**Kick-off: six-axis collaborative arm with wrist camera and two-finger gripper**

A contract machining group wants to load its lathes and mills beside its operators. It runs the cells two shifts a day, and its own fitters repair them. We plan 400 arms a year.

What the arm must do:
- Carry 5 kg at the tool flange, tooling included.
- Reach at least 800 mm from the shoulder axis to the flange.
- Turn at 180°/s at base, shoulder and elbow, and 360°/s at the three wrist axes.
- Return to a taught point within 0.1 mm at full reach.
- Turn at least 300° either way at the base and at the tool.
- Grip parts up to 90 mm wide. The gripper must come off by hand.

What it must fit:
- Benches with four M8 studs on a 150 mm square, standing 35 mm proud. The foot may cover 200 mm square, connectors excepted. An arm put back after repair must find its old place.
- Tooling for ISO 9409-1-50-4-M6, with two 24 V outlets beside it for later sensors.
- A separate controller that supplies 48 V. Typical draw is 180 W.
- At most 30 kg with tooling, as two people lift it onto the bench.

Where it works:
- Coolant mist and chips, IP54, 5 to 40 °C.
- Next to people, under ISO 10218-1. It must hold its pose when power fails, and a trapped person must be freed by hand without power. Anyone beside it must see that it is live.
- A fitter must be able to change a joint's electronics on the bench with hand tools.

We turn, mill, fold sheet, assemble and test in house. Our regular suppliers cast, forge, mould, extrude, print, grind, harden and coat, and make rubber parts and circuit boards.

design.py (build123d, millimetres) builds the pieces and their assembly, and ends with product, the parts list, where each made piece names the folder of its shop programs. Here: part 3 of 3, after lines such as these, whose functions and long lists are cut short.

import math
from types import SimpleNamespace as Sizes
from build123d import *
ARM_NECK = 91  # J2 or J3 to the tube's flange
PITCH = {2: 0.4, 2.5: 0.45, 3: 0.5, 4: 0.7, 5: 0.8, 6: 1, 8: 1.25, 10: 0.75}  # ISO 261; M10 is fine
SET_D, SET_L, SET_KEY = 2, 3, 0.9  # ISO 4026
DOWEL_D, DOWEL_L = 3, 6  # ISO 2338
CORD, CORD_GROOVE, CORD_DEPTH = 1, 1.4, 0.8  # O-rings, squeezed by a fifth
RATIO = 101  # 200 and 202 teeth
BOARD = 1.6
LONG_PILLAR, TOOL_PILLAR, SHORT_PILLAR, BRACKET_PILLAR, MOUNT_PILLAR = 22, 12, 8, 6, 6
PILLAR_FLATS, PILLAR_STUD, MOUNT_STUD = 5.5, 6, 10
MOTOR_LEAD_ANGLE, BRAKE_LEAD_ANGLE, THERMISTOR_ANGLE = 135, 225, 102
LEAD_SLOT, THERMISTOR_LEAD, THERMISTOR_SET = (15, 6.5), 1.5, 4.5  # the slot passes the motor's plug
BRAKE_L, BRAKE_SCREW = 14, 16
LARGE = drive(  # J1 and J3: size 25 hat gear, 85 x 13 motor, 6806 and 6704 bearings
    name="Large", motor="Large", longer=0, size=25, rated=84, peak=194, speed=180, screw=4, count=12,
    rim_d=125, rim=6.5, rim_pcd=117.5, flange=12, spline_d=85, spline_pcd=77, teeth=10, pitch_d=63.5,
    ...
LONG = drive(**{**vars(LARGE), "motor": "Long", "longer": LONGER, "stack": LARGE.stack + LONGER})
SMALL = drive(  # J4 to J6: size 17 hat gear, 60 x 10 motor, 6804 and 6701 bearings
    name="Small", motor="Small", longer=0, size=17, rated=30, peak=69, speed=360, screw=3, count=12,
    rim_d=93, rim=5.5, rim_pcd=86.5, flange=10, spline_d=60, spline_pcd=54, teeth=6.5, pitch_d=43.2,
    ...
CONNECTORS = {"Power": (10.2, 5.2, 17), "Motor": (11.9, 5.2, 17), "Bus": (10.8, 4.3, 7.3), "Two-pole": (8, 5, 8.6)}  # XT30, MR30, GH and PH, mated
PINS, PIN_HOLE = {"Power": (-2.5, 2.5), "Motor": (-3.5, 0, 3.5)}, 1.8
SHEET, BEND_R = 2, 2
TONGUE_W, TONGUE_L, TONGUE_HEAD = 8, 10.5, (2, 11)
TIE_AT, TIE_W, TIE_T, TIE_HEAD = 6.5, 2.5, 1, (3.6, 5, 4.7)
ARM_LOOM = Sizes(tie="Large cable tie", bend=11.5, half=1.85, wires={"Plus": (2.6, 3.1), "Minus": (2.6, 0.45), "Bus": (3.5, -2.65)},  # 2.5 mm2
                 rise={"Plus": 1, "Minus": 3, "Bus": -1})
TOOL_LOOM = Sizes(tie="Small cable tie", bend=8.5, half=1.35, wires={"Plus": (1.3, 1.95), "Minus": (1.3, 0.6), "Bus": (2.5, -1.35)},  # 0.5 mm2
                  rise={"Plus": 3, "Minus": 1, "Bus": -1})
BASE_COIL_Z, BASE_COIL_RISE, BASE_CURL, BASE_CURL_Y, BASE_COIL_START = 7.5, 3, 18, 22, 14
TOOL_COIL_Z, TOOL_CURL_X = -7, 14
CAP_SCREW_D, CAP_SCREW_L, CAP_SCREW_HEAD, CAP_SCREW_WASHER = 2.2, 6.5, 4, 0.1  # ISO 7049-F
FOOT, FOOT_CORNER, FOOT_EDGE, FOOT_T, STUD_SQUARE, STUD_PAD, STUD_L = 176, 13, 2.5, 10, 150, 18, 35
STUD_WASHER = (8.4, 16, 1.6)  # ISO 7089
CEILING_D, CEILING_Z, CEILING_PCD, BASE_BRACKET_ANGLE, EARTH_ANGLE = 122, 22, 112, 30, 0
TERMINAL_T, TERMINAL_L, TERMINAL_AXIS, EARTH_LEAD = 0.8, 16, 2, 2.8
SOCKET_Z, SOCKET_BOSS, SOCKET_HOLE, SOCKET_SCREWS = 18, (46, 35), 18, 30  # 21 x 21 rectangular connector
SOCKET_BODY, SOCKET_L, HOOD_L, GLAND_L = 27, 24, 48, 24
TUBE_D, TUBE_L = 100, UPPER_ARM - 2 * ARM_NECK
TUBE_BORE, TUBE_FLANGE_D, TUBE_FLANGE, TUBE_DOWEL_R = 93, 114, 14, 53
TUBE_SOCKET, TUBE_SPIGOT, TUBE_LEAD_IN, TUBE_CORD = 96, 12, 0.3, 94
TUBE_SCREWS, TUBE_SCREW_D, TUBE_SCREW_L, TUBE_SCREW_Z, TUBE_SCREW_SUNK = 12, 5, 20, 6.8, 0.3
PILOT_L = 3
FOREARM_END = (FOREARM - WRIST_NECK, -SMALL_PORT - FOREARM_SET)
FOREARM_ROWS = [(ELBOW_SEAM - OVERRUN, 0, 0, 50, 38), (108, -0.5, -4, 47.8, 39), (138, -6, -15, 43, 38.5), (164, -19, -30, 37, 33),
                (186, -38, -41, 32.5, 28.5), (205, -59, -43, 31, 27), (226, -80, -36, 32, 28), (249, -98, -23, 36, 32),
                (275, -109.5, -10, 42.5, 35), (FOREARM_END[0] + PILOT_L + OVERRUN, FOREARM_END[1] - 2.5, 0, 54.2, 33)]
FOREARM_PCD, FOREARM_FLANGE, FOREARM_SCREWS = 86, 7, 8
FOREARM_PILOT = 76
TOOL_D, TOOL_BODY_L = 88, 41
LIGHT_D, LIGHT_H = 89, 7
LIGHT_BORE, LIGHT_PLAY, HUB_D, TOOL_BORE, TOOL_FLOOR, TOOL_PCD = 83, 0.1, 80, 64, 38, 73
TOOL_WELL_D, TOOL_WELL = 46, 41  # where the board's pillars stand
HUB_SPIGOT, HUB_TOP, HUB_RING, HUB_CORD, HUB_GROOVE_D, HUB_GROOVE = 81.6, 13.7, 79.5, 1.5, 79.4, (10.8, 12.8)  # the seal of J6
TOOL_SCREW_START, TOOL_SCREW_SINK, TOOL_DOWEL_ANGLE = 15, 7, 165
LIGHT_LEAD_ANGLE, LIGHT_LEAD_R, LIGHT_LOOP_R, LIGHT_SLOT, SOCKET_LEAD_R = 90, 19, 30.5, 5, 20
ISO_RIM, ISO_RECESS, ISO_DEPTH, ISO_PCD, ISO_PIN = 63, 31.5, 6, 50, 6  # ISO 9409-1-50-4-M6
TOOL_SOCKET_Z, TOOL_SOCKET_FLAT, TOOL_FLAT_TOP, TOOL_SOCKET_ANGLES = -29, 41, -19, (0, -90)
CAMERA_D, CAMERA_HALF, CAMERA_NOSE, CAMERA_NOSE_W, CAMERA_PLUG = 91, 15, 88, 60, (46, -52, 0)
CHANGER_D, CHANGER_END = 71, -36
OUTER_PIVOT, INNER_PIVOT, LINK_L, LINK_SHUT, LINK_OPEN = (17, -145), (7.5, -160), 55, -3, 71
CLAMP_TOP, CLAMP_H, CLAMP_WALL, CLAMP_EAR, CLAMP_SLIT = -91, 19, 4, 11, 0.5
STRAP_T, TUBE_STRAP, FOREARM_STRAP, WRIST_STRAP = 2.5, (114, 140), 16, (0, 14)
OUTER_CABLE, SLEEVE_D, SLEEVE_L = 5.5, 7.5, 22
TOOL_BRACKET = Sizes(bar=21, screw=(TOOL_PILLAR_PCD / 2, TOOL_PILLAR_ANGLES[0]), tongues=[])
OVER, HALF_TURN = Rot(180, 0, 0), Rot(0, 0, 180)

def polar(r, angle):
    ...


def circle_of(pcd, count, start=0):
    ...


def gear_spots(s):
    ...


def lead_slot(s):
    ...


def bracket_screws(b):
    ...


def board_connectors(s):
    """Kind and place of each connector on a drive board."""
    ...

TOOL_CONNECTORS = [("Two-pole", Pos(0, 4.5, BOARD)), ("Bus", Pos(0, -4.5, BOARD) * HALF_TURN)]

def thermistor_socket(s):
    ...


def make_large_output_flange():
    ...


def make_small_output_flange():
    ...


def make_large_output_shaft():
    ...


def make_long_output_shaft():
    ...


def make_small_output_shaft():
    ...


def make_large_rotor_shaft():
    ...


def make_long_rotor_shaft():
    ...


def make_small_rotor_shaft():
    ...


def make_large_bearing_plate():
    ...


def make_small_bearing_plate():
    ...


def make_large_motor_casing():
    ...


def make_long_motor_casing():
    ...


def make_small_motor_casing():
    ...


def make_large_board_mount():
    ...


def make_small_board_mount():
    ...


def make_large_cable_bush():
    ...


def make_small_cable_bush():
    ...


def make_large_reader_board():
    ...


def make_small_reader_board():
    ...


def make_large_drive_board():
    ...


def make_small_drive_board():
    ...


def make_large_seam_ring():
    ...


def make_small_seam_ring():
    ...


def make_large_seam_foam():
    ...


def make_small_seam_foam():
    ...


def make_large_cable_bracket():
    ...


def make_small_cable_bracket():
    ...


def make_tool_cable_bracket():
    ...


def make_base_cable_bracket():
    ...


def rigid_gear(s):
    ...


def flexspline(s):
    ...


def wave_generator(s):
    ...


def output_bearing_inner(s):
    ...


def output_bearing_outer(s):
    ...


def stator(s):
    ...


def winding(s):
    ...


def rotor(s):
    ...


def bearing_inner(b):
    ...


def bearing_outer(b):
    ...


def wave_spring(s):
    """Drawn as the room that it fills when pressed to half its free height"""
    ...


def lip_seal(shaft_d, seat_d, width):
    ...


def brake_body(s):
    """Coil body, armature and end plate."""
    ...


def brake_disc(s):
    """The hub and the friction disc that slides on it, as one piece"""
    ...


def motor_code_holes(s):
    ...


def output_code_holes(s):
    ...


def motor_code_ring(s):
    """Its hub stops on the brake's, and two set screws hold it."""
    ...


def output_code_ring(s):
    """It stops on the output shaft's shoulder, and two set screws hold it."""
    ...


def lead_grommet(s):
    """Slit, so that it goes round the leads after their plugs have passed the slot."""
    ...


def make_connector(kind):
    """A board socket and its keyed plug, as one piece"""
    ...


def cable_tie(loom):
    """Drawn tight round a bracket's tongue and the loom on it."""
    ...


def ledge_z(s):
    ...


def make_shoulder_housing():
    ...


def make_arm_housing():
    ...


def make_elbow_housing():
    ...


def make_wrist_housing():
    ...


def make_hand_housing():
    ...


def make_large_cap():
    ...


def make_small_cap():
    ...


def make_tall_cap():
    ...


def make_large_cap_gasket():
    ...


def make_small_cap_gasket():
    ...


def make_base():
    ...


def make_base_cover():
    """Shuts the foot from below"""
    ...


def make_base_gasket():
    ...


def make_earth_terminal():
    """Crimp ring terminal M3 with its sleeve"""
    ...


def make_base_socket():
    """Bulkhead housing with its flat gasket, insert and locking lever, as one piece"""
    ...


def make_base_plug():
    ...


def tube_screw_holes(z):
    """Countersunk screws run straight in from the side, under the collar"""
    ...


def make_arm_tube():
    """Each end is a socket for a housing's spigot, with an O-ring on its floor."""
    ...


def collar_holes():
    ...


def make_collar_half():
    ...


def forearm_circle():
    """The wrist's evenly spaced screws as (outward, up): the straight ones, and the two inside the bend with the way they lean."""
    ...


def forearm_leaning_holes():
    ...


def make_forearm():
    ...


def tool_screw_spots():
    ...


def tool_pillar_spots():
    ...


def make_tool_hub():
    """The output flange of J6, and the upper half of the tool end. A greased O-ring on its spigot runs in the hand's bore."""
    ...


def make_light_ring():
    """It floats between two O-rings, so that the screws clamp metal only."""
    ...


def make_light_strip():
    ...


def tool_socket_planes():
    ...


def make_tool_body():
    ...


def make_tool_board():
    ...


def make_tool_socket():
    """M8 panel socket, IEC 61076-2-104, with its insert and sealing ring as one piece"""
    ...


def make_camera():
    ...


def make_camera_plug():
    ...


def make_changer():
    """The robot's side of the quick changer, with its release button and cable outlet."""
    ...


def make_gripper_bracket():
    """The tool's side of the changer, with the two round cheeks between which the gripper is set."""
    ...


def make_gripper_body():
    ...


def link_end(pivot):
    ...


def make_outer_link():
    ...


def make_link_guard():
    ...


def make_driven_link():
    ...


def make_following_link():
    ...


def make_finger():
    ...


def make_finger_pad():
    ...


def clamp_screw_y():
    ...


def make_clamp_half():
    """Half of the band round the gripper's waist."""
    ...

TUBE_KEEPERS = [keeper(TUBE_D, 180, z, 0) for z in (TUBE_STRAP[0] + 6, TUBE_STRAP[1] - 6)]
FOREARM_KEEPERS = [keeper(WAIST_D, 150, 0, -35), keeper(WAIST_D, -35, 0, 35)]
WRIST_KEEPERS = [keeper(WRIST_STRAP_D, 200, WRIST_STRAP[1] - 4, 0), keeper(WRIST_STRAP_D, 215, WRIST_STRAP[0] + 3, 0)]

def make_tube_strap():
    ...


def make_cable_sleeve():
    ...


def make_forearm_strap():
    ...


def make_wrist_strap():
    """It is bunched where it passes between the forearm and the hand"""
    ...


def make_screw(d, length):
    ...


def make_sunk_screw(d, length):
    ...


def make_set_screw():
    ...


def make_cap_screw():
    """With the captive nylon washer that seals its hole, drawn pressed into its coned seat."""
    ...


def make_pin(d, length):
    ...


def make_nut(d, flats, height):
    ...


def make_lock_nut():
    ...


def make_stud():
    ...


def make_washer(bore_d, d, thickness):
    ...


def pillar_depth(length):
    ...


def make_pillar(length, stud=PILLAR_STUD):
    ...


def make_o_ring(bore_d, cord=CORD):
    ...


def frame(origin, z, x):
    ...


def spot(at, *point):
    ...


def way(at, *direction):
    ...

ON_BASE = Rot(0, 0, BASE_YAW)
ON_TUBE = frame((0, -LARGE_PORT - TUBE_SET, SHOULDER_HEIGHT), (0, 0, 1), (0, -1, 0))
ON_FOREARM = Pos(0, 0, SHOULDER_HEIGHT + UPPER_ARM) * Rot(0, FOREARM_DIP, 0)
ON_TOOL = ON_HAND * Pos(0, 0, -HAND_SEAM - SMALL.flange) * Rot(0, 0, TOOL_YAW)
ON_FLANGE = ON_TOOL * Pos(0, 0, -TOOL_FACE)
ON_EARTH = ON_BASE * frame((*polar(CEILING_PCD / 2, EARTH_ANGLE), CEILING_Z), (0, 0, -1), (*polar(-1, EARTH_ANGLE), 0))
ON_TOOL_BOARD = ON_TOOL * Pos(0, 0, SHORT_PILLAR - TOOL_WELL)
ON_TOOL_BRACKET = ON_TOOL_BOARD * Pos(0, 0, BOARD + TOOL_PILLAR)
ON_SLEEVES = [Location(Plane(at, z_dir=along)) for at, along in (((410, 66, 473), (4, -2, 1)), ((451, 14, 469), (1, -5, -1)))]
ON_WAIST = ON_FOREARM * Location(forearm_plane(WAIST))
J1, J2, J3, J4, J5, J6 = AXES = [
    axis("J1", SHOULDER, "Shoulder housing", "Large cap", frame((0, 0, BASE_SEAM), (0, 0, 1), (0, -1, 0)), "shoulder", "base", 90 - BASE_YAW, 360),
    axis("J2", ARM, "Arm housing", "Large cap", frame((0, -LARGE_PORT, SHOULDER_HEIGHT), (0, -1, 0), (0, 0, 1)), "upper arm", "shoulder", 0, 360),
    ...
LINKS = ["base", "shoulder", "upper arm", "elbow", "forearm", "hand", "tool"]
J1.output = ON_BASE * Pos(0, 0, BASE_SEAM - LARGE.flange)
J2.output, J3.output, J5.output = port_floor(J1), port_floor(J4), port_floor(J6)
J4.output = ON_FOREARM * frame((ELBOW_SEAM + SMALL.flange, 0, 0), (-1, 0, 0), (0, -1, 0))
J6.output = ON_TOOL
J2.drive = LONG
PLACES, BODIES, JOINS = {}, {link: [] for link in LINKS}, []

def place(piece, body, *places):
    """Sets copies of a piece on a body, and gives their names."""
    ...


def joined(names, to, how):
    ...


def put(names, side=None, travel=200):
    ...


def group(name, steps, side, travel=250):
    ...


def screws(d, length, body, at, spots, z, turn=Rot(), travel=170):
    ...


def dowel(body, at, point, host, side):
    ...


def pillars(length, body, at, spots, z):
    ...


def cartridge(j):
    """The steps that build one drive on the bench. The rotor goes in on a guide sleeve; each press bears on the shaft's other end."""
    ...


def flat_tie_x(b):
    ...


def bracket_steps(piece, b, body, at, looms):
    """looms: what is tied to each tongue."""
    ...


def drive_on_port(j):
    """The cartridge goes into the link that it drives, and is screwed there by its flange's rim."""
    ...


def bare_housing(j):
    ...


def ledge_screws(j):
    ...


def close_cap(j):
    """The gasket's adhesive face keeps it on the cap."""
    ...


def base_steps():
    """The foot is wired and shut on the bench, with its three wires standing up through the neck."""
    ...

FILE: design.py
def upper_arm_steps():
    body, at = "upper arm", ON_TUBE * Pos(0, 0, ARM_NECK)
    tube = place("Arm tube", body, at)
    steps = [put(tube)]
    for j, end in ((J2, at), (J3, at * Pos(0, 0, TUBE_L) * OVER)):
        beyond = way(end, 0, 0, -1)
        steps += [dowel(body, end, (-TUBE_DOWEL_R, 0, 0), tube, beyond), put(place("Tube O-ring", body, end * Pos(0, 0, TUBE_SPIGOT + CORD_DEPTH / 2)), beyond, 30),
                  *group(j.name + " housing", bare_housing(j), beyond),
                  *[put(place("Tube screw", body, end * Location(Plane(g.spots[0] + g.way * TUBE_SCREW_SUNK, z_dir=-g.way))), way(end, *-g.way), 60)
                    for g in tube_screw_holes(TUBE_SCREW_Z)]]
    for half in [end * turn for end in (at, at * Pos(0, 0, TUBE_L) * OVER) for turn in (Rot(), HALF_TURN)]:
        steps.append(put(place("Collar half", body, half), way(half, 0, 1, 0), 100))
        steps += [screws(2.5, 6, body, half * Location(Plane(g.spots[0], z_dir=-g.way)), [(0, 0)], 0, travel=20) for g in collar_holes()]
    return steps


def forearm_steps():
    body, end = "forearm", ON_FOREARM * frame((*FOREARM_END, 0), (-1, 0, 0), (0, -1, 0))
    casting, ahead = place("Forearm", body, ON_FOREARM), way(ON_FOREARM, 1, 0, 0)
    return [put(casting), dowel(body, end, (-FOREARM_PCD / 2, 0, 0), casting, ahead),
            put(place("Forearm O-ring", body, end * Pos(0, 0, -CORD_DEPTH / 2)), ahead, 20), *group("J5 housing", bare_housing(J5), ahead),
            screws(3, 14, body, end, forearm_circle()[0], FOREARM_FLANGE, travel=40),
            *[screws(3, 18, body, ON_FOREARM * Location(Plane(g.spots[0], z_dir=-g.way)), [(0, 0)], 0) for g in forearm_leaning_holes()], *drive_on_port(J4)]


def tool_steps():
    """The slack of the leads lets them be plugged while the body is held beside the hub. Its screws bear on bare metal, and thread locker seals them."""
    body, at, on_board, up = "tool", ON_TOOL, ON_TOOL_BOARD, way(ON_TOOL, 0, 0, 1)
    cup, board = place("Tool body", body, at), place("Tool board", body, on_board)
    lower = [put(cup), dowel(body, at, (*polar(TOOL_PCD / 2, TOOL_DOWEL_ANGLE), 0), cup, up),
             pillars(SHORT_PILLAR, body, at, tool_pillar_spots(), -TOOL_WELL),
             *group("tool board", [put(board), *[put(joined(place(kind + " connector", body, on_board * where), board, "solder"), up) for kind, where in TOOL_CONNECTORS]], up),
             screws(3, 6, body, on_board, tool_pillar_spots()[1:2], BOARD), pillars(TOOL_PILLAR, body, on_board, bracket_screws(TOOL_BRACKET), BOARD),
             *bracket_steps("Tool cable bracket", TOOL_BRACKET, body, ON_TOOL_BRACKET, [TOOL_LOOM]),
             *[put(place("Tool socket", body, at * Location(flat)), way(at, *flat.z_dir), 30) for flat in tool_socket_planes()]]
    return [put(joined(place("Light strip", body, at), J6.flange, "glue"), -up), put(place("Light O-ring", body, at * Pos(0, 0, LIGHT_H - CORD_DEPTH / 2)), -up),
            put(place("Light ring", body, at), -up), put(place("Light O-ring", body, at * Pos(0, 0, CORD_DEPTH / 2)), -up),
            *group("tool end", lower, -up), screws(3, 40, body, at, tool_screw_spots(), TOOL_SCREW_SINK - TOOL_BODY_L, OVER)]


def hub_seal():
    """Stretched over the drive and rolled into its groove."""
    return put(place("Hub O-ring", "tool", ON_TOOL * Pos(0, 0, sum(HUB_GROOVE) / 2)), J6.rear)


FINGERS = [("left", ON_FLANGE, "Driven link"), ("right", ON_FLANGE * HALF_TURN, "Following link")]


def gripper_steps():
    body, at, down, nose = "tool", ON_FLANGE, way(ON_FLANGE, 0, 0, -1), way(ON_FLANGE, 1, 0, 0)
    camera, changer = place("Camera", body, at), place("Changer", body, at)
    unit = joined(place("Gripper bracket", body, at), changer, "clamp") + place("Gripper body", body, at)  # the changer's hook and latch
    for side, turned, link in FINGERS:
        unit += place(link, side + " inner link", at) + place("Outer link", side + " outer link", turned) + place("Link guard", side + " outer link", turned)
        unit += place("Finger", side + " finger", turned) + place("Finger pad", side + " finger", turned)
    first, second = place("Clamp half", body, *[turned * Pos(0, 0, CLAMP_TOP) for _, turned, _ in FINGERS])
    across, ear = at * frame((0, 0, CLAMP_TOP - CLAMP_H / 2), (1, 0, 0), (0, 1, 0)), CLAMP_SLIT + CLAMP_WALL + 1
    ears = [(side * clamp_screw_y(), 0) for side in (1, -1)]
    return [put(joined(place("Flange dowel", body, at * Pos(ISO_PCD / 2, 0, -6)), ["Tool body-1"], "press"), down, 30),
            put(camera, down, 60), put(joined(place("Camera plug", body, at * Pos(CAMERA_PLUG)), camera, "press"), way(at, 0, -1, 0), 30),  # its coupling screw holds it
            put(changer, down, 60), screws(6, 30, body, at, circle_of(ISO_PCD, 4, 45), -CAMERA_HALF - 8, OVER, 80), put(unit, down, 40),
            put([first], nose, 60), put([second], -nose, 60),
            screws(3, 16, body, across, ears, ear, travel=50), put(place("Nut M3", body, *[across * Pos(x, y, -ear) * OVER for x, y in ears]), -nose, 50)]


def strap_steps():
    straps = [("Tube strap", "upper arm", ON_TUBE, "Arm tube-1"), ("Forearm strap", "forearm", ON_WAIST, "Forearm-1"), ("Wrist strap", "forearm", J5.at, "Wrist housing-1")]
    wound = [joined(place(piece, body, at), [limb], "tie") for piece, body, at, limb in straps]  # closed by hook and loop
    return [{"put": names, "in_place": "wound"} for names in (*wound, place("Cable sleeve", "hand", *ON_SLEEVES))]


def build_up():
    """From the base out: the shoulder and the upper arm slide over the drive that is already screwed to their neighbour; the later links bring their own."""
    return [*base_steps(), *drive_on_port(J1), *group("shoulder link", bare_housing(J1), J1.rear), ledge_screws(J1),
            *drive_on_port(J2), *group("upper arm link", upper_arm_steps(), J2.rear), ledge_screws(J2),
            *group("elbow link", bare_housing(J4) + drive_on_port(J3), -J3.rear), ledge_screws(J3),
            *group("forearm link", forearm_steps(), -J4.rear), ledge_screws(J4),
            *group("hand link", bare_housing(J6) + drive_on_port(J5), -J5.rear), ledge_screws(J5),
            *group("J6 drive", [*cartridge(J6), hub_seal()], -J6.rear), ledge_screws(J6), *tool_steps(),
            *[step for j in AXES for step in close_cap(j)], *gripper_steps(), *strap_steps()]


# ================================================================ cables
def run(body, at, *points):
    """Points of a cable on a body, each (x, y, z) and its direction."""
    return [[body, spot(at, *p), way(at, *d)] for p, d in points]


def on_body(body, at, *stations):
    """A station of a loom is a point, the direction there, and the side on which its plus core lies."""
    return [(spot(at, *p), way(at, *d), way(at, *side), body) for p, d, side in stations]


def backward(stations):
    return [(p, -Vector(d), *rest) for p, d, *rest in reversed(stations)]


def wire_along(stations, lane):
    return [[body, p + side * lane, d] for p, d, side, body in stations]


def bent(station, toward, r, angle, climb=0):
    """From a station round an arc, rising by climb."""
    (p, d, side), toward, steps = map(Vector, station), Vector(toward), math.ceil(angle / 30)
    pivot, rise = Axis((0, 0, 0), d.cross(toward)), Vector(0, 0, climb / angle)
    return [(p + (toward - toward.rotate(pivot, a)) * r + rise * a, d.rotate(pivot, a) + rise * (0 < k < steps) / math.radians(r), side.rotate(pivot, a))
            for k in range(steps + 1) for a in [angle * k / steps]]


def coiled(before, after, turns=0):
    """Joins two runs by a loose coil, anticlockwise about z."""
    (r0, a0, z0), (r1, a1, z1) = [(math.hypot(p.X, p.Y), math.degrees(math.atan2(p.Y, p.X)), p.Z) for p in (before[-1][0], after[0][0])]
    angle = (a1 - a0) % 360 + 360 * turns
    steps, coil = round(angle / 30), []
    for t in (k / steps for k in range(1, steps)):
        r, a = r0 + (r1 - r0) * t, a0 + angle * t
        coil.append(((*polar(r, a), z0 + (z1 - z0) * t), Vector(r1 - r0, r * math.radians(angle), z1 - z0).rotate(Axis.Z, a), before[-1][2].rotate(Axis.Z, angle * t)))
    return before + coil + after


def twisted(before, after):
    """Joins two runs that are in line; where the wires change sides, they turn about each other."""
    (a, along, first, body), (b, _, last, _) = before[-1], after[0]
    angle = math.degrees(math.atan2(first.cross(last).dot(along), first.dot(last)))
    return before + [(a + (b - a) * t, along, first.rotate(Axis((0, 0, 0), along), angle * t), body) for t in (0.25, 0.5, 0.75)] + after


def on_tongue(j, k, loom):
    """Where a loom leaves the bracket: tongue 0 stands over the bore, tongue 1 on the side of the port."""
    face, looks = j.drive.bracket.tongues[k]
    return (face + looks * loom.half, 0, j.drive.z_bracket), (0, 0, -1), (0, 1, 0)


def plug_pin(kind, wire):
    """Where a wire leaves its plug."""
    return Vector({"Plus": 1, "Minus": -1, "Bus": 0}[wire] * PINS.get(kind, (1,))[-1], 0, CONNECTORS[kind][2])


def from_plug(j, k, loom, wire):
    """From a drive board up, over and down to tongue k. The bus reaches J3 by its port, so there it changes sockets."""
    s, (d, lane), up = j.drive, loom.wires[wire], Vector(0, 0, 1)
    bore_power, bore_bus, side_power, side_bus, outlet = board_connectors(s)[:5]
    kind, plug = (bore_bus, side_bus)[1 - k if j is J3 else k] if wire == "Bus" else (bore_power, side_power)[k] if loom is ARM_LOOM else outlet
    start, z = spot(Pos(0, 0, s.z_board) * plug, *plug_pin(kind, wire)), s.z_bracket + TONGUE_L + loom.rise[wire]
    a, b = Vector(start.X, start.Y, z), Vector(on_tongue(j, k, loom)[0][0], lane, z)
    across, half = (b - a).normalized(), (b - a).length / 2
    r = half if half < 3.6 * d else 3.2 * d
    over = bent((a, up, up), across, r, 90) + backward(bent((b, up, up), -across, r, 90))[r == half:]
    return on_body(j.carrier, j.cartridge, (start, up, up), *over)


def through_bore(j, onward, loom=ARM_LOOM):
    """From the bracket down the hollow shaft, and on."""
    return twisted(on_body(j.carrier, j.cartridge, on_tongue(j, 0, loom)), onward)


def through_port(j):
    """From the bracket down beside the motor and out of the side port; where the next joint turns there, after one loose turn round the motor."""
    s, h, r = j.drive, j.housing, ARM_LOOM.bend
    (x, _, _), down, side = tied = on_tongue(j, 1, ARM_LOOM)
    if h.carries:
        level, clear = ledge_z(s) + s.ledge + s.screw + 7, x + 2.3 + r
        inward = bent(((x, 0, level + r), down, side), side, r, 90)
        inward += bent(inward[-1], (-1, 0, 0), r, math.degrees(math.atan2(r, x - r)))[1:]
        outward = bent(((math.sqrt(clear ** 2 - r ** 2), 0, h.port_z), (-1, 0, 0), (0, 0, 1)), (0, -1, 0), r, math.degrees(math.acos(r / clear)))
        onward = coiled(inward, backward(outward))
    else:
        onward = bent(((x, 0, h.port_z + r), down, side), (1, 0, 0), r, 90) + [((h.port, 0, h.port_z), (1, 0, 0), side)]
    return on_body(j.carrier, j.cartridge, tied) + on_body(j.carrier, j.at, *onward)


def base_coil():
    """A flat spiral on the foot's cover, which opens and closes as J1 turns, and from there to the bracket and the socket."""
    r, level, left = ARM_LOOM.bend, CEILING_Z - SHEET - ARM_LOOM.half, (-1, 0, 0)
    inner = bent(((0, 0, BASE_COIL_Z + r), (0, 0, -1), (1, 0, 0)), (0, -1, 0), r, 90)
    inner += bent(inner[-1], (1, 0, 0), BASE_COIL_START, 90 + math.degrees(math.atan2(BASE_COIL_START, r)))[1:]
    outer = bent(((0, BASE_CURL_Y, level), (0, -1, 0), left), left, BASE_CURL, 180 + math.degrees(math.atan2(BASE_CURL_Y, BASE_CURL)), BASE_COIL_Z + BASE_COIL_RISE - level)
    return on_body("base", ON_BASE, *coiled(inner, backward(outer), 1), ((0, FOOT / 2, level), (0, 1, 0), left))


def tool_coil():
    """A loose helix in the tool body, which opens and closes as J6 turns, and from there onto the bracket."""
    r, level = TOOL_LOOM.bend, SHORT_PILLAR - TOOL_WELL + BOARD + TOOL_PILLAR + SHEET + TOOL_LOOM.half
    curl = r + TOOL_LOOM.half
    inner = bent(((0, 0, TOOL_COIL_Z + r), (0, 0, -1), (0, -1, 0)), (1, 0, 0), r, 90)
    inner += bent(inner[-1], (0, 1, 0), curl, 90 + math.degrees(math.atan2(curl, r)))[1:]
    outer = bent(((TOOL_CURL_X, 0, level), (1, 0, 0), (0, 1, 0)), (0, -1, 0), curl, 90 + math.degrees(math.atan2(curl, TOOL_CURL_X)))
    return on_body("tool", ON_TOOL, *coiled(inner, backward(outer), 1), ((flat_tie_x(TOOL_BRACKET) + TIE_AT - TONGUE_L, 0, level), (-1, 0, 0), (0, 1, 0)))


def harness(wire, finish):
    """One wire of the looms, from board to board."""
    forearm = on_body("forearm", ON_FOREARM, *[((row[0], row[1], 0), (*polar(1, row[2]), 0), (0, 0, -1)) for row in FOREARM_ROWS[1:-1]])
    kind, plug = TOOL_CONNECTORS[wire == "Bus"]
    tool = on_body("tool", ON_TOOL_BOARD * plug, (plug_pin(kind, wire), (0, 0, 1), (0, 1, 0)))
    side = {j.name: from_plug(j, 1, ARM_LOOM, wire) for j in AXES}
    looms = [(ARM_LOOM, J1, 0, through_bore(J1, base_coil()), []),
             (ARM_LOOM, J2, 0, through_bore(J2, backward(through_port(J1))), side["J1"]),
             (ARM_LOOM, J2, 1, twisted(through_port(J2), backward(through_port(J3))), side["J3"]),
             (ARM_LOOM, J3, 0, through_bore(J3, backward(through_port(J4))), side["J4"]),
             (ARM_LOOM, J4, 0, through_bore(J4, forearm + backward(through_port(J5))), side["J5"]),
             (ARM_LOOM, J5, 0, through_bore(J5, backward(through_port(J6))), side["J6"]),
             (TOOL_LOOM, J6, 0, through_bore(J6, tool_coil(), TOOL_LOOM), tool)]
    return [{"d": d, "finish": finish, "through": wire_along(from_plug(j, k, loom, wire), 0) + wire_along(stations, lane) + wire_along(backward(end), 0)}
            for loom, j, k, stations, end in looms for d, lane in [loom.wires[wire]]]

def drive_leads(j):
    s, up = j.drive, (0, 0, 1)
    motor, brake, mouth = polar(s.lead_r, MOTOR_LEAD_ANGLE), polar(s.brake_lead_r, BRAKE_LEAD_ANGLE), s.board_d / 2 - 4.5
    low, high, coils = s.z_reader + BOARD + 1, s.z_board - 1, s.z_stack + s.stack + s.coil - s.z_back
    phases, sensor = [[(lead_slot(s).plane.from_local_coords((x, 0, z)), up) for z in (coils, 1)] for x in (0, THERMISTOR_SET)]
    leads = [(s.motor_lead, "orange plastic", [*phases, ((*motor, s.z_board - CONNECTORS["Motor"][2]), up)]),
             (THERMISTOR_LEAD, "brown plastic", [*sensor, ((*thermistor_socket(s), s.z_reader - 3), up)]),
             (1.5, "blue plastic", [((*polar(s.brake_d / 2 + 0.75, BRAKE_LEAD_ANGLE), s.z_back + 3), up), ((*brake, s.z_board - CONNECTORS["Two-pole"][2]), up)]),
             (0.3, "white plastic", [((mouth, 0, low), (1, 0, 0)), ((mouth + (high - low) / 2, 0, (low + high) / 2), up), ((mouth, 0, high), (-1, 0, 0))])]
    return [{"d": d, "finish": finish, "through": run(j.carrier, j.cartridge, *points)} for d, finish, points in leads]


def tool_leads():
    """The light's lead makes one loose turn along the wall."""
    top, r, inward, ahead = SHORT_PILLAR - TOOL_WELL + BOARD, 4, (-1, 0, 0), (0, 1, 0)
    strip = [((HUB_D / 2, 0, LIGHT_H / 2), inward, ahead), *bent(((LIGHT_LOOP_R + r, 0, LIGHT_H / 2), inward, ahead), (0, 0, -1), r, 90),
             *bent(((LIGHT_LOOP_R, 0, -PILOT_L), (0, 0, -1), ahead), ahead, r, 90)]
    plug = bent(((LIGHT_LEAD_R, 0, top + 3), (0, 0, 1), ahead), (0, -1, 0), 2 * r, 90)
    plug.append((Vector(0, -LIGHT_LOOP_R, top + 3 + 2 * r), inward, (0, 0, 1)))
    light = [wire_along(on_body("tool", ON_TOOL * Rot(0, 0, LIGHT_LEAD_ANGLE), *coiled(strip, backward(plug))), lane) for lane in (-0.5, 0.5)]
    sockets = [run("tool", ON_TOOL * Rot(0, 0, angle) * Pos(0, y), ((TOOL_SOCKET_FLAT - 12, 0, top + 1.5), inward), ((SOCKET_LEAD_R, 0, top + 1.5), inward))
               for angle in TOOL_SOCKET_ANGLES for y in (-0.5, 0.5)]
    return [{"d": 0.9, "finish": "grey plastic", "through": points} for points in light + sockets]  # each is a twisted pair


def outer_cables():
    """The camera's and the gripper's own cables, strapped to the outside in loose loops."""
    def loop(body, at, plane, sense=1):
        return run(body, at, *[(plane.origin + plane.z_dir * sense * end, plane.z_dir * sense) for end in (-4, 4)])

    def free(body, *points):
        return [[body, Vector(p)] for p in points]

    floor, away = OUTER_CABLE / 2, (1, 2, 0)
    sleeves = [point for at in ON_SLEEVES for point in run("hand", at, *[((0, 0, end * SLEEVE_L / 2), (0, 0, 1)) for end in (-1, 1)])]
    camera = (run("tool", ON_FLANGE * Pos(CAMERA_PLUG), ((0, 0, 26), (0, 0, 1))) + free("hand", (366, 76, 448)) + sleeves + free("hand", (448, -36, 452), (434, -64, 452))
              + loop("forearm", J5.at, WRIST_KEEPERS[0]) + free("forearm", (392, -84, 531), (346, -91, 546), (294, -95, 549), (240, -96, 541), (200, -96, 529))
              + loop("forearm", ON_WAIST, FOREARM_KEEPERS[0]) + free("forearm", (164, -80, 460), (170, -98, 405))
              + free("upper arm", (179, -112, 350), (164, -110, 295), (133, -105, 268), (86, -95, 253)) + loop("upper arm", ON_TUBE, TUBE_KEEPERS[0])
              + free("upper arm", (-68, -85, 238)) + free("shoulder", (-110, -85, 188)) + free("base", (-148, -85, 126), (-180, -84, 52), (-180, -56, 14))
              + run("base", Pos(), ((-150, 10, floor), away), ((-100, 110, floor), away)))
    gripper = (run("tool", ON_FLANGE, ((-CHANGER_D / 2 - 8, 0, CHANGER_END + 9), (-1, 0, 0))) + free("hand", (428, -44, 356), (420, -58, 420), (425, -64, 474))
               + loop("forearm", J5.at, WRIST_KEEPERS[1]) + free("forearm", (372, -62, 541), (312, -56, 547), (258, -42, 533))
               + loop("forearm", ON_WAIST, FOREARM_KEEPERS[1], -1) + free("forearm", (214, -46, 450), (217, -52, 405))
               + free("upper arm", (202, -55, 350), (172, -60, 305), (127, -70, 270), (80, -78, 266)) + loop("upper arm", ON_TUBE, TUBE_KEEPERS[1])
               + free("upper arm", (-68, -78, 247)) + free("shoulder", (-114, -77, 192)) + free("base", (-154, -77, 128), (-187, -77, 52), (-188, -50, 14))
               + run("base", Pos(), ((-157, 14, floor), away), ((-107, 114, floor), away)))
    return [{"d": OUTER_CABLE, "finish": "black rubber", "through": points} for points in (camera, gripper)]


def earth_lead():
    x, z = 5, SOCKET_Z - 4
    return {"d": EARTH_LEAD, "finish": "yellow plastic",
            "through": run("base", ON_EARTH, ((TERMINAL_L, 0, TERMINAL_AXIS), (1, 0, 0))) + run("base", ON_BASE, *[((x, y, z), (0, 1, 0)) for y in (32, FOOT / 2)])}


def controller_cable():
    end = FOOT / 2 + SOCKET_L + HOOD_L + GLAND_L
    return {"d": 10, "finish": "black rubber", "through": run("base", ON_BASE, ((0, end, SOCKET_Z), (0, 1, 0)), ((8, end + 130, 5), (0.2, 1, 0)))}


# ================================================================ list of pieces
def made(names, material, finish):
    return {name: {"folder": name.lower().replace(" ", "_"), "material": material, "finish": finish} for name in names}


def both(*names):
    return [f"{s.name} {name}" for name in names for s in (LARGE, SMALL)]


def bought(title, material, finish, grams, **more):
    return {"bought": title, "material": material, "finish": finish, "grams": grams, **more}


def thread(d, x, y, z0, z1, male=False):
    return {"male": male, "d": d, "pitch": PITCH[d], "from": [x, y, z0], "to": [x, y, z1]}


def pillar_unit(length, stud=PILLAR_STUD):
    return bought(f"board pillar M3, {length} high, with a stud of {stud} and tapped end", "brass", "brass", round(0.2 * length, 1),
                  threads=[thread(3, 0, 0, 0, -stud, True), thread(3, 0, 0, length, length - pillar_depth(length))])


def motor_units(s, torque, rpm, grams):
    motor = f"frameless torque motor {s.motor_d} x {s.stack}, bore {s.rotor_bore}, {torque} N m, 48 V, wound for {rpm} rpm, with thermistor"
    units = {"stator": ("laminated silicon steel", "steel"), "winding": ("copper, potted", "copper"), "rotor": ("steel ring with neodymium magnets", "nickel")}
    return {f"{s.motor} {name}": bought(motor, *unit, g) for (name, unit), g in zip(units.items(), grams)}


def drive_units(s, holding, bearings, preload, grams):
    gear = f"strain wave reducer, hat unit {s.size} with crossed roller bearing, {RATIO} to 1, {s.rated} N m"
    brake = f"slim spring-applied brake {holding} N m, 24 V, bore {s.nose}, {s.brake_d} x {BRAKE_L}"
    ball, tail = [f"thin section ball bearing {number}, {b.bore} x {b.d} x {b.w}" for number, b in zip(bearings, (s.rotor_bearing, s.tail_bearing))]
    units = {"flexspline": (gear, "alloy steel", "bright steel"), "wave generator": (gear, "bearing steel", "bright steel"), "rigid gear": (gear, "ductile iron", "grey steel"),
             "output bearing inner": (gear, "bearing steel", "bright steel"), "output bearing outer": (gear, "bearing steel", "bright steel"),
             "brake body": (brake, "steel and copper", "blackened steel"), "brake disc": (brake, "steel with friction lining", "grey steel"),
             "rotor bearing inner": (ball, "bearing steel", "bright steel"), "rotor bearing outer": (ball, "bearing steel", "bright steel"),
             "tail bearing inner": (tail, "bearing steel", "bright steel"), "tail bearing outer": (tail, "bearing steel", "bright steel"),
             "motor code ring": (f"magnetic encoder ring {s.motor_code} on a hub, bore {s.code_bore}, absolute 18 bit", "stainless steel 430", "blackened steel"),
             "output code ring": (f"magnetic encoder ring {s.output_code} on a hub, bore {s.output_bore}, absolute 18 bit", "stainless steel 430", "blackened steel"),
             "lip seal": (f"rotary shaft seal {s.nose} x {s.seal_d} x {s.seal}, nbr", "rubber NBR", "black rubber"),
             "plate seal": (f"rotary shaft seal {s.journal} x {s.plate_seal_d} x {s.seal}, nbr", "rubber NBR", "black rubber"),
             "wave spring": (f"wave washer for a bearing of {s.bearing_d}, {preload} N at a height of {s.spring}", "spring steel", "blackened steel")}
    pieces = {f"{s.name} {name}": bought(*unit, g) for (name, unit), g in zip(units.items(), grams)}
    pieces[s.name + " output bearing inner"]["threads"] = [thread(s.screw, x, y, s.z_ring, s.z_ring + 10) for x, y in circle_of(s.spline_pcd, s.count, s.start)]
    pieces[s.name + " output bearing outer"]["threads"] = [thread(s.screw, x, y, s.z_brim, s.z_brim - 10) for x, y in gear_spots(s)]
    for name, groups in (("motor", motor_code_holes(s)), ("output", output_code_holes(s))):
        pieces[f"{s.name} {name} code ring"]["threads"] = [{"male": False, "d": SET_D, "pitch": PITCH[SET_D], "from": g.spots[0], "to": g.spots[0] + g.way * SET_L} for g in groups]
    return pieces


def list_pieces():
    gripper = "servo gripper with two fingers, 24 V, 110 mm stroke, 40 N, with changer bracket"
    return {
        **made(["Base"], "aluminium A356", "#b9bcc0 paint"),
        **made(["Shoulder housing", "Arm housing", "Elbow housing", "Wrist housing", "Hand housing", "Forearm"], "aluminium A356", "white paint"),
        **made(["Large cap", "Small cap", "Tall cap", "Collar half"], "PC-ABS", "white plastic"),
        **made(["Arm tube", "Tool body"], "aluminium 6061-T6", "anodised aluminium"),
        **made(["Tool hub"], "aluminium 7075-T6", "anodised aluminium"),
        **made(both("motor casing", "bearing plate", "board mount") + ["Long motor casing"], "aluminium 6061-T6", "aluminium"),
        **made(both("output flange", "output shaft") + ["Long output shaft"], "aluminium 7075-T6", "aluminium"),
        **made(both("cable bracket") + ["Tool cable bracket", "Base cable bracket", "Base cover"], "aluminium 5052-H32", "aluminium"),
        **made(both("rotor shaft") + ["Long rotor shaft"], "alloy steel 42CrMo4", "bright steel"),
        **made(both("cable bush", "seam ring"), "acetal (POM)", "dark grey plastic"),
        **made(both("cap gasket", "seam foam") + ["Base gasket"], "foam", "grey rubber"),
        **made(both("reader board", "drive board") + ["Tool board"], "FR4", "green"),
        **made(["Light ring"], "PC", "#f2a6f0 plastic"),
        **made(["Clamp half"], "PA12", "white plastic"),
        **motor_units(LARGE, 1.4, 3100, (164, 168, 120)), **motor_units(LONG, 2.4, 3100, (291, 170, 191)), **motor_units(SMALL, 0.5, 6200, (68, 70, 54)),
        **drive_units(LARGE, 1.8, (6806, 6704), 75, (110, 150, 175, 420, 415, 250, 45, 10, 16, 2, 4, 48, 26, 3, 3, 2)),
        **drive_units(SMALL, 0.6, (6804, 6701), 50, (50, 50, 60, 190, 220, 115, 22, 7, 11, 1, 2, 24, 15, 2, 2, 1)),
        "Tube screw": {"bought": f"ISO10642 M{TUBE_SCREW_D}x{TUBE_SCREW_L}"}, "Set screw": {"bought": f"ISO4026 M{SET_D}x{SET_L}"},
        **{name: {"bought": name.replace("Screw", "ISO4762")} for name in PLACES if name.startswith("Screw")},
        **{f"Pillar {n}": pillar_unit(n) for n in (LONG_PILLAR, TOOL_PILLAR, SHORT_PILLAR, BRACKET_PILLAR)}, "Mount pillar": pillar_unit(MOUNT_PILLAR, MOUNT_STUD),
        **{f"Gear O-ring {d}": {"bought": f"ORING {d}x{CORD}"} for d in (SMALL.front_cord, LARGE.front_cord, LARGE.brim_cord)},
        **{name + " O-ring": {"bought": f"ORING {d}x{cord}"}
           for name, d, cord in (("Light", LIGHT_BORE, CORD), ("Tube", TUBE_CORD, CORD), ("Forearm", FOREARM_PILOT, CORD), ("Hub", HUB_RING, HUB_CORD))},
        "Cap screw": bought(f"pan head tapping screw {CAP_SCREW_D} x {CAP_SCREW_L}, flat end, with captive nylon washer", "steel", "blackened steel", 0.3,
                            threads=[{"male": True, "d": CAP_SCREW_D, "pitch": -0.8, "from": [0, 0, 0], "to": [0, 0, CAP_SCREW_WASHER - CAP_SCREW_L]}]),
        **{name: bought(f"cable tie {TIE_W} x 100, nylon, 80 N, closed round a tongue and its wires", "pa66", "white plastic", 0.3) for name in both("cable tie")},
        "Earth terminal": bought("crimp ring terminal M3, blue, 1.5-2.5 mm2", "copper, tinned", "blue plastic", 0.8),
        "Dowel": {"bought": f"ISO2338 {DOWEL_D}x{DOWEL_L}"}, "Flange dowel": {"bought": f"ISO2338 {ISO_PIN}x12"},
        "Table stud": {"bought": f"ROD M8x{STUD_L}"}, "Washer M8": {"bought": "ISO7089 M8"}, "Nut M8": {"bought": "ISO4032 M8"}, "Nut M3": {"bought": "ISO10511 M3"},
        "Power connector": bought("keyed board connector with plug XT30, 2 poles, 15 A, 30 A peak", "pa66", "yellow plastic", 2),
        "Motor connector": bought("keyed board connector with plug MR30, 3 poles, 15 A, 30 A peak", "pa66", "yellow plastic", 2.5),
        "Bus connector": bought("keyed board connector with plug GH, 6 poles, 50 V, 1 A", "pa66", "white plastic", 0.5),
        "Two-pole connector": bought("keyed board connector with plug PH, 2 poles, 100 V, 2 A", "pa66", "white plastic", 0.5),
        **{s.name + " lead grommet": bought("cable grommet, slit, for a slot of {} x {} and a lead of {}".format(*LEAD_SLOT, s.motor_lead), "silicone", "black rubber", 0.7)
           for s in (LARGE, SMALL)},
        "Cable sleeve": bought(f"cable marker tag, wrap-round sleeve {SLEEVE_L} long", "PVC", "white plastic", 0.5),
        "Light strip": bought("RGB LED strip 24 V 2 W, 4 wide, self-adhesive", "polyimide", "white plastic", 2),
        "Tool socket": bought("circular connector M8 A, 8 pins, panel, front mount, 30 V, 1.5 A", "brass, nickel plated", "blackened steel", 8,
                              threads=[thread(10, 0, 0, 0, -12, True)]),  # four of its pins are wired
        "Base socket": bought("rectangular connector 21 x 21, bulkhead socket with locking clip, 48 V 40 A and 8 signal contacts", "zinc die casting", "grey paint", 60),
        "Base plug": bought("rectangular connector 21 x 21, cable plug with M20 gland, 48 V 40 A and 8 signal contacts", "zinc die casting", "grey paint", 90),
        "Camera": bought("wrist camera module 24 V for an ISO 9409-1-50 flange", "aluminium", "#d2d2d0 paint", 420),
        "Camera plug": bought("circular cable plug M8 A, 8 pins, angled, 30 V", "pa66", "black plastic", 12),
        **{name: bought(f"hook-and-loop cable strap, {width} wide", "fabric", "black fabric", 8)
           for name, width in (("Tube strap", TUBE_STRAP[1] - TUBE_STRAP[0]), ("Forearm strap", FOREARM_STRAP), ("Wrist strap", WRIST_STRAP[1] - WRIST_STRAP[0]))},
        "Changer": bought("quick tool changer with locking clip, robot side, ISO 9409-1-50, with 8-pin connector 24 V 3 A", "aluminium", "#1f4c7a paint", 130),
        "Gripper bracket": bought(gripper, "aluminium", "anodised aluminium", 190), "Gripper body": bought(gripper, "aluminium", "anodised aluminium", 490),
        "Driven link": bought(gripper, "aluminium", "black paint", 22), "Following link": bought(gripper, "aluminium", "black paint", 22),
        "Outer link": bought(gripper, "aluminium", "aluminium", 8), "Link guard": bought(gripper, "pa66", "black plastic", 5),
        "Finger": bought(gripper, "aluminium", "aluminium", 10), "Finger pad": bought(gripper, "rubber EPDM", "black rubber", 5)}


def hinge(name, on, moves, at, direction, **more):
    return {"name": name, "type": "hinge", "on": on, "moves": moves, "at": at, "axis": direction, **more}


def list_joints():
    joints = []
    for j, on, moves in zip(AXES, LINKS, LINKS[1:]):
        direction = j.rear if j is J1 else -j.rear
        joints += [hinge(j.name, on, moves, j.at.position, direction, range=j.range), hinge(j.rotor, j.carrier, j.rotor, spot(j.cartridge, 0, 0, j.drive.z_stack), direction)]
    for (side, at, _), name in zip(FINGERS, ("grip", "right grip")):
        pin = way(at, 1, 0, 0)
        joints += [hinge(name, "tool", side + " inner link", spot(at, 0, *INNER_PIVOT), pin, range=[0, LINK_OPEN - LINK_SHUT]),
                   hinge(side + " knuckle", "tool", side + " outer link", spot(at, 0, *OUTER_PIVOT), pin),
                   hinge(side + " tip", side + " outer link", side + " finger", spot(at, 0, *link_end(OUTER_PIVOT)), pin)]
    return joints


def copies(name, piece):
    return [at * piece for at in PLACES[name]]


if __name__ == "__main__":
    order = build_up()
    assembly = Compound(children=[
        *copies("Base socket", make_base_socket()),  # Base socket
        *copies("Base cable bracket", make_base_cable_bracket()),  # Base cable bracket
        *copies("Base", make_base()),  # Base
        *copies("Earth terminal", make_earth_terminal()),  # Earth terminal
        *copies("Large cable tie", cable_tie(ARM_LOOM)),  # Large cable tie
        *copies("Base gasket", make_base_gasket()),  # Base gasket
        *copies("Base cover", make_base_cover()),  # Base cover
        *copies("Table stud", make_stud()),  # Table stud
        *copies("Base plug", make_base_plug()),  # Base plug
        *copies("Large motor casing", make_large_motor_casing()),  # Large motor casing
        *copies("Large bearing plate", make_large_bearing_plate()),  # Large bearing plate
        *copies("Large rotor shaft", make_large_rotor_shaft()),  # Large rotor shaft
        *copies("Large output shaft", make_large_output_shaft()),  # Large output shaft
        *copies("Large output flange", make_large_output_flange()),  # Large output flange
        *copies("Large stator", stator(LARGE)),  # Large stator
        *copies("Large rotor", rotor(LARGE)),  # Large rotor
        *copies("Large flexspline", flexspline(LARGE)),  # Large flexspline
        *copies("Large rigid gear", rigid_gear(LARGE)),  # Large rigid gear
        *copies("Large wave generator", wave_generator(LARGE)),  # Large wave generator
        *copies("Large rotor bearing inner", bearing_inner(LARGE.rotor_bearing)),  # Large rotor bearing inner
        *copies("Large rotor bearing outer", bearing_outer(LARGE.rotor_bearing)),  # Large rotor bearing outer
        *copies("Large drive board", make_large_drive_board()),  # Large drive board
        *copies("Power connector", make_connector("Power")),  # Power connector
        *copies("Bus connector", make_connector("Bus")),  # Bus connector
        *copies("Motor connector", make_connector("Motor")),  # Motor connector
        *copies("Two-pole connector", make_connector("Two-pole")),  # Two-pole connector
        *copies("Large lead grommet", lead_grommet(LARGE)),  # Large lead grommet
        *copies("Large winding", winding(LARGE)),  # Large winding
        *copies("Large brake body", brake_body(LARGE)),  # Large brake body
        *copies("Large brake disc", brake_disc(LARGE)),  # Large brake disc
        *copies("Large lip seal", lip_seal(LARGE.nose, LARGE.seal_d, LARGE.seal)),  # Large lip seal
        *copies("Large plate seal", lip_seal(LARGE.land, LARGE.plate_seal_d, LARGE.seal)),  # Large plate seal
        *copies("Large wave spring", wave_spring(LARGE)),  # Large wave spring
        *copies("Large output bearing outer", output_bearing_outer(LARGE)),  # Large output bearing outer
        *copies("Large output bearing inner", output_bearing_inner(LARGE)),  # Large output bearing inner
        *copies("Large motor code ring", motor_code_ring(LARGE)),  # Large motor code ring
        *copies("Large output code ring", output_code_ring(LARGE)),  # Large output code ring
        *copies("Large reader board", make_large_reader_board()),  # Large reader board
        *copies("Large board mount", make_large_board_mount()),  # Large board mount
        *copies("Large tail bearing inner", bearing_inner(LARGE.tail_bearing)),  # Large tail bearing inner
        *copies("Large tail bearing outer", bearing_outer(LARGE.tail_bearing)),  # Large tail bearing outer
        *copies("Shoulder housing", make_shoulder_housing()),  # Shoulder housing
        *copies("Large seam foam", make_large_seam_foam()),  # Large seam foam
        *copies("Large seam ring", make_large_seam_ring()),  # Large seam ring
        *copies("Long motor casing", make_long_motor_casing()),  # Long motor casing
        *copies("Long rotor shaft", make_long_rotor_shaft()),  # Long rotor shaft
        *copies("Long output shaft", make_long_output_shaft()),  # Long output shaft
        *copies("Long stator", stator(LONG)),  # Long stator
        *copies("Long winding", winding(LONG)),  # Long winding
        *copies("Long rotor", rotor(LONG)),  # Long rotor
        *copies("Arm tube", make_arm_tube()),  # Arm tube
        *copies("Tube screw", make_sunk_screw(TUBE_SCREW_D, TUBE_SCREW_L)),  # Tube screw
        *copies("Tube O-ring", make_o_ring(TUBE_CORD)),  # Tube O-ring
        *copies("Arm housing", make_arm_housing()),  # Arm housing
        *copies("Collar half", make_collar_half()),  # Collar half
        *copies("Elbow housing", make_elbow_housing()),  # Elbow housing
        *copies("Small seam foam", make_small_seam_foam()),  # Small seam foam
        *copies("Small seam ring", make_small_seam_ring()),  # Small seam ring
        *copies("Forearm", make_forearm()),  # Forearm
        *copies("Forearm O-ring", make_o_ring(FOREARM_PILOT)),  # Forearm O-ring
        *copies("Wrist housing", make_wrist_housing()),  # Wrist housing
        *copies("Small motor casing", make_small_motor_casing()),  # Small motor casing
        *copies("Small bearing plate", make_small_bearing_plate()),  # Small bearing plate
        *copies("Small rotor shaft", make_small_rotor_shaft()),  # Small rotor shaft
        *copies("Small output shaft", make_small_output_shaft()),  # Small output shaft
        *copies("Small output flange", make_small_output_flange()),  # Small output flange
        *copies("Small stator", stator(SMALL)),  # Small stator
        *copies("Small rotor", rotor(SMALL)),  # Small rotor
        *copies("Small flexspline", flexspline(SMALL)),  # Small flexspline
        *copies("Small rigid gear", rigid_gear(SMALL)),  # Small rigid gear
        *copies("Small wave generator", wave_generator(SMALL)),  # Small wave generator
        *copies("Small rotor bearing inner", bearing_inner(SMALL.rotor_bearing)),  # Small rotor bearing inner
        *copies("Small rotor bearing outer", bearing_outer(SMALL.rotor_bearing)),  # Small rotor bearing outer
        *copies("Small drive board", make_small_drive_board()),  # Small drive board
        *copies("Small lead grommet", lead_grommet(SMALL)),  # Small lead grommet
        *copies("Small winding", winding(SMALL)),  # Small winding
        *copies("Small brake body", brake_body(SMALL)),  # Small brake body
        *copies("Small brake disc", brake_disc(SMALL)),  # Small brake disc
        *copies("Small lip seal", lip_seal(SMALL.nose, SMALL.seal_d, SMALL.seal)),  # Small lip seal
        *copies("Small plate seal", lip_seal(SMALL.land, SMALL.plate_seal_d, SMALL.seal)),  # Small plate seal
        *copies("Small wave spring", wave_spring(SMALL)),  # Small wave spring
        *copies("Small output bearing outer", output_bearing_outer(SMALL)),  # Small output bearing outer
        *copies("Small output bearing inner", output_bearing_inner(SMALL)),  # Small output bearing inner
        *copies("Small motor code ring", motor_code_ring(SMALL)),  # Small motor code ring
        *copies("Small output code ring", output_code_ring(SMALL)),  # Small output code ring
        *copies("Small reader board", make_small_reader_board()),  # Small reader board
        *copies("Small board mount", make_small_board_mount()),  # Small board mount
        *copies("Small tail bearing inner", bearing_inner(SMALL.tail_bearing)),  # Small tail bearing inner
        *copies("Small tail bearing outer", bearing_outer(SMALL.tail_bearing)),  # Small tail bearing outer
        *copies("Hand housing", make_hand_housing()),  # Hand housing
        *copies("Tool hub", make_tool_hub()),  # Tool hub
        *copies("Hub O-ring", make_o_ring(HUB_RING, HUB_CORD)),  # Hub O-ring
        *copies("Tool body", make_tool_body()),  # Tool body
        *copies("Tool board", make_tool_board()),  # Tool board
        *copies("Tool cable bracket", make_tool_cable_bracket()),  # Tool cable bracket
        *copies("Small cable tie", cable_tie(TOOL_LOOM)),  # Small cable tie
        *copies("Tool socket", make_tool_socket()),  # Tool socket
        *copies("Light strip", make_light_strip()),  # Light strip
        *copies("Light O-ring", make_o_ring(LIGHT_BORE)),  # Light O-ring
        *copies("Light ring", make_light_ring()),  # Light ring
        *copies("Large cable bush", make_large_cable_bush()),  # Large cable bush
        *copies("Large cable bracket", make_large_cable_bracket()),  # Large cable bracket
        *copies("Large cap gasket", make_large_cap_gasket()),  # Large cap gasket
        *copies("Large cap", make_large_cap()),  # Large cap
        *copies("Cap screw", make_cap_screw()),  # Cap screw
        *copies("Small cable bush", make_small_cable_bush()),  # Small cable bush
        *copies("Small cable bracket", make_small_cable_bracket()),  # Small cable bracket
        *copies("Small cap gasket", make_small_cap_gasket()),  # Small cap gasket
        *copies("Small cap", make_small_cap()),  # Small cap
        *copies("Tall cap", make_tall_cap()),  # Tall cap
        *copies("Camera", make_camera()),  # Camera
        *copies("Changer", make_changer()),  # Changer
        *copies("Gripper bracket", make_gripper_bracket()),  # Gripper bracket
        *copies("Gripper body", make_gripper_body()),  # Gripper body
        *copies("Driven link", make_driven_link()),  # Driven link
        *copies("Outer link", make_outer_link()),  # Outer link
        *copies("Link guard", make_link_guard()),  # Link guard
        *copies("Finger", make_finger()),  # Finger
        *copies("Finger pad", make_finger_pad()),  # Finger pad
        *copies("Following link", make_following_link()),  # Following link
        *copies("Clamp half", make_clamp_half()),  # Clamp half
        *copies("Flange dowel", make_pin(ISO_PIN, 12)),  # Flange dowel
        *copies("Camera plug", make_camera_plug()),  # Camera plug
        *copies("Tube strap", make_tube_strap()),  # Tube strap
        *copies("Forearm strap", make_forearm_strap()),  # Forearm strap
        *copies("Wrist strap", make_wrist_strap()),  # Wrist strap
        *copies("Cable sleeve", make_cable_sleeve()),  # Cable sleeve
        *copies("Set screw", make_set_screw()),  # Set screw
        *copies("Screw M3x10", make_screw(3, 10)),  # Screw M3x10
        *copies("Screw M3x6", make_screw(3, 6)),  # Screw M3x6
        *copies("Washer M8", make_washer(*STUD_WASHER)),  # Washer M8
        *copies("Nut M8", make_nut(8, 13, 6.8)),  # Nut M8
        *copies("Dowel", make_pin(DOWEL_D, DOWEL_L)),  # Dowel
        *copies("Screw M3x20", make_screw(3, 20)),  # Screw M3x20
        *copies("Gear O-ring 92", make_o_ring(92)),  # Gear O-ring 92
        *copies("Screw M3x35", make_screw(3, 35)),  # Screw M3x35
        *copies("Gear O-ring 66", make_o_ring(66)),  # Gear O-ring 66
        *copies("Screw M4x25", make_screw(4, 25)),  # Screw M4x25
        *copies("Pillar 22", make_pillar(LONG_PILLAR)),  # Pillar 22
        *copies("Mount pillar", make_pillar(MOUNT_PILLAR, MOUNT_STUD)),  # Mount pillar
        *copies("Pillar 8", make_pillar(8)),  # Pillar 8
        *copies("Pillar 6", make_pillar(6)),  # Pillar 6
        *copies("Screw M4x14", make_screw(4, 14)),  # Screw M4x14
        *copies("Screw M4x30", make_screw(4, 30)),  # Screw M4x30
        *copies("Screw M2.5x6", make_screw(2.5, 6)),  # Screw M2.5x6
        *copies("Screw M3x14", make_screw(3, 14)),  # Screw M3x14
        *copies("Screw M3x16", make_screw(3, 16)),  # Screw M3x16
        *copies("Screw M3x18", make_screw(3, 18)),  # Screw M3x18
        *copies("Screw M3x30", make_screw(3, 30)),  # Screw M3x30
        *copies("Gear O-ring 46", make_o_ring(46)),  # Gear O-ring 46
        *copies("Pillar 12", make_pillar(TOOL_PILLAR)),  # Pillar 12
        *copies("Screw M3x12", make_screw(3, 12)),  # Screw M3x12
        *copies("Screw M3x25", make_screw(3, 25)),  # Screw M3x25
        *copies("Screw M3x40", make_screw(3, 40)),  # Screw M3x40
        *copies("Screw M6x30", make_screw(6, 30)),  # Screw M6x30
        *copies("Nut M3", make_lock_nut()),  # Nut M3
    ])
    product = {
        "name": "Six-axis collaborative arm, 5 kg, with wrist camera and two-finger gripper",
        "yearly": 400,
        "pieces": list_pieces(),
        "bodies": BODIES,
        "joins": JOINS,  # screws are class 12.9 and, like the pillars, go in with thread locker; lip seals and grommets sit by their rubber
        "joints": list_joints(),
        "loops": [{"between": [side + " inner link", side + " finger"], "at": spot(at, 0, *link_end(INNER_PIVOT)), "axis": way(at, 1, 0, 0)} for side, at, _ in FINGERS],
        "couples": [*[{"follows": j.rotor, "drive": j.name, "ratio": -RATIO, "between": j.cam + j.hat, "unit": True} for j in (J1, J2)],
                    *[{"follows": j.rotor, "drive": j.name, "ratio": RATIO, "between": j.cam + j.gear, "unit": True} for j in (J3, J4, J5, J6)],
                    {"follows": "right grip", "drive": "grip", "ratio": 1, "between": ["Following link-1", "Driven link-1"]}],
        # Level and with 5 kg, J2 holds about 120 N m, and 130 with the work in the fingers. Its motor gives 2.4 x 101 x 0.7 = 170 N m for good.
        # Its gear, the largest that the barrel takes, is rated 84 N m at 2000 rpm, and bears 133 on average and 194 at starts and stops.
        # The brakes hold 180 N m at J1 to J3 and 60 at J4 to J6, and slip before the gears' peaks. To free someone, the braked arm is forced aside:
        # J1 yields to 200 N at the outstretched flange.
        "drives": [*[{"joint": j.name, "by": j.stator + j.magnets, "rated": j.drive.rated, "peak": j.drive.peak, "speed": j.drive.speed, "brake": True} for j in AXES],
                   {"joint": "grip", "by": ["Gripper body-1", "Driven link-1"], "rated": 4.4, "peak": 4.4, "speed": 70, "brake": False}],
        "tools": [{"on": "Tool body-1", "at": ON_FLANGE.position, "payload_kg": 5}],  # camera, changer and gripper count toward it
        # Supply: 48 V from the controller, 4 A usually, by the base plug and the red and black cores of 2.5 mm2 with XT30 plugs from board to board.
        # The controller plans its moves within 15 A lasting and 30 A for 2 s, and its breaker opens beyond these; it also holds the braking resistor.
        # The yellow lead earths the foot.
        # Each drive board makes, behind a 2 A fuse, 12 V, 0.3 A for its gate drivers, 5 V, 0.1 A for its reader board and 3.3 V, 0.2 A for its logic.
        # The tool's cores of 0.5 mm2 and their PH plugs lie behind that fuse of J6.
        # The tool board makes 24 V, 1 A for the two M8 sockets and the light strip (grey leads), and 3.3 V, 0.2 A.
        # Motors: the bridge on the joint's own board, by the orange lead; 23 A peak in the phases at J1 to J3, 17 A at J4 to J6.
        # Their heat leaves by casing, ledge and housing; the brown lead takes each winding's thermistor to the reader board.
        # Brakes: two switches in series on the drive board, one for each stop channel, by the blue lead. They are pulsed to 24 V, 0.5 or 0.3 A
        # to open, are held open at 12 V, 3 or 2 W, and close without power.
        # Encoders: each code ring has its own sensor, clock and data line on the reader board, which the white flat cable joins to the drive board.
        # That board keeps the joint's turn in its own memory, and asks for mastering if the rings have moved while it was off.
        # Stop button: on the controller, which first ramps the arm down; its two channels run with EtherCAT in the green cable and cut gate supply and brake.
        # Camera and gripper: 24 V, 0.6 A each from their own boxes, by the black cables outside.
        # But for the supply's, the cores of a lead are drawn as one cable
        "cables": [*harness("Plus", "red plastic"), *harness("Minus", "black plastic"), *harness("Bus", "green plastic"),
                   *[lead for j in AXES for lead in drive_leads(j)], *tool_leads(), *outer_cables(), controller_cable(), earth_lead()],
        "order": order,
        "show": [{"move": {"J3": -18, "J5": 18}, "seconds": 0.8},
                 {"move": {"J1": -40, "J2": 14, "J3": -34, "J4": 30, "J5": 0, "J6": -45}, "seconds": 1.3},
                 {"move": {"J1": -50, "J2": 22, "J3": -26, "J4": 0, "J5": 5, "J6": -60}, "seconds": 1},
                 {"move": {"grip": 60}, "seconds": 0.9},
                 {"move": {"J1": -15, "J2": 0, "J3": -22, "J4": -25, "J5": 10, "J6": 0}, "seconds": 1.1},
                 {"move": {"J1": 0, "J3": 0, "J4": 0, "J5": 0}, "seconds": 0.8},
                 {"move": {"grip": 0}, "seconds": 0.9}],
        "stands": False,
        "mounted": ["Base-1", *[f"Table stud-{k}" for k in (1, 2, 3, 4)]],
        "spec": {"grams": 24600, "volts": 48, "watts": 180, "ip": 54, "mates": [["Tool body-1", "PCD 50"]]},
    }
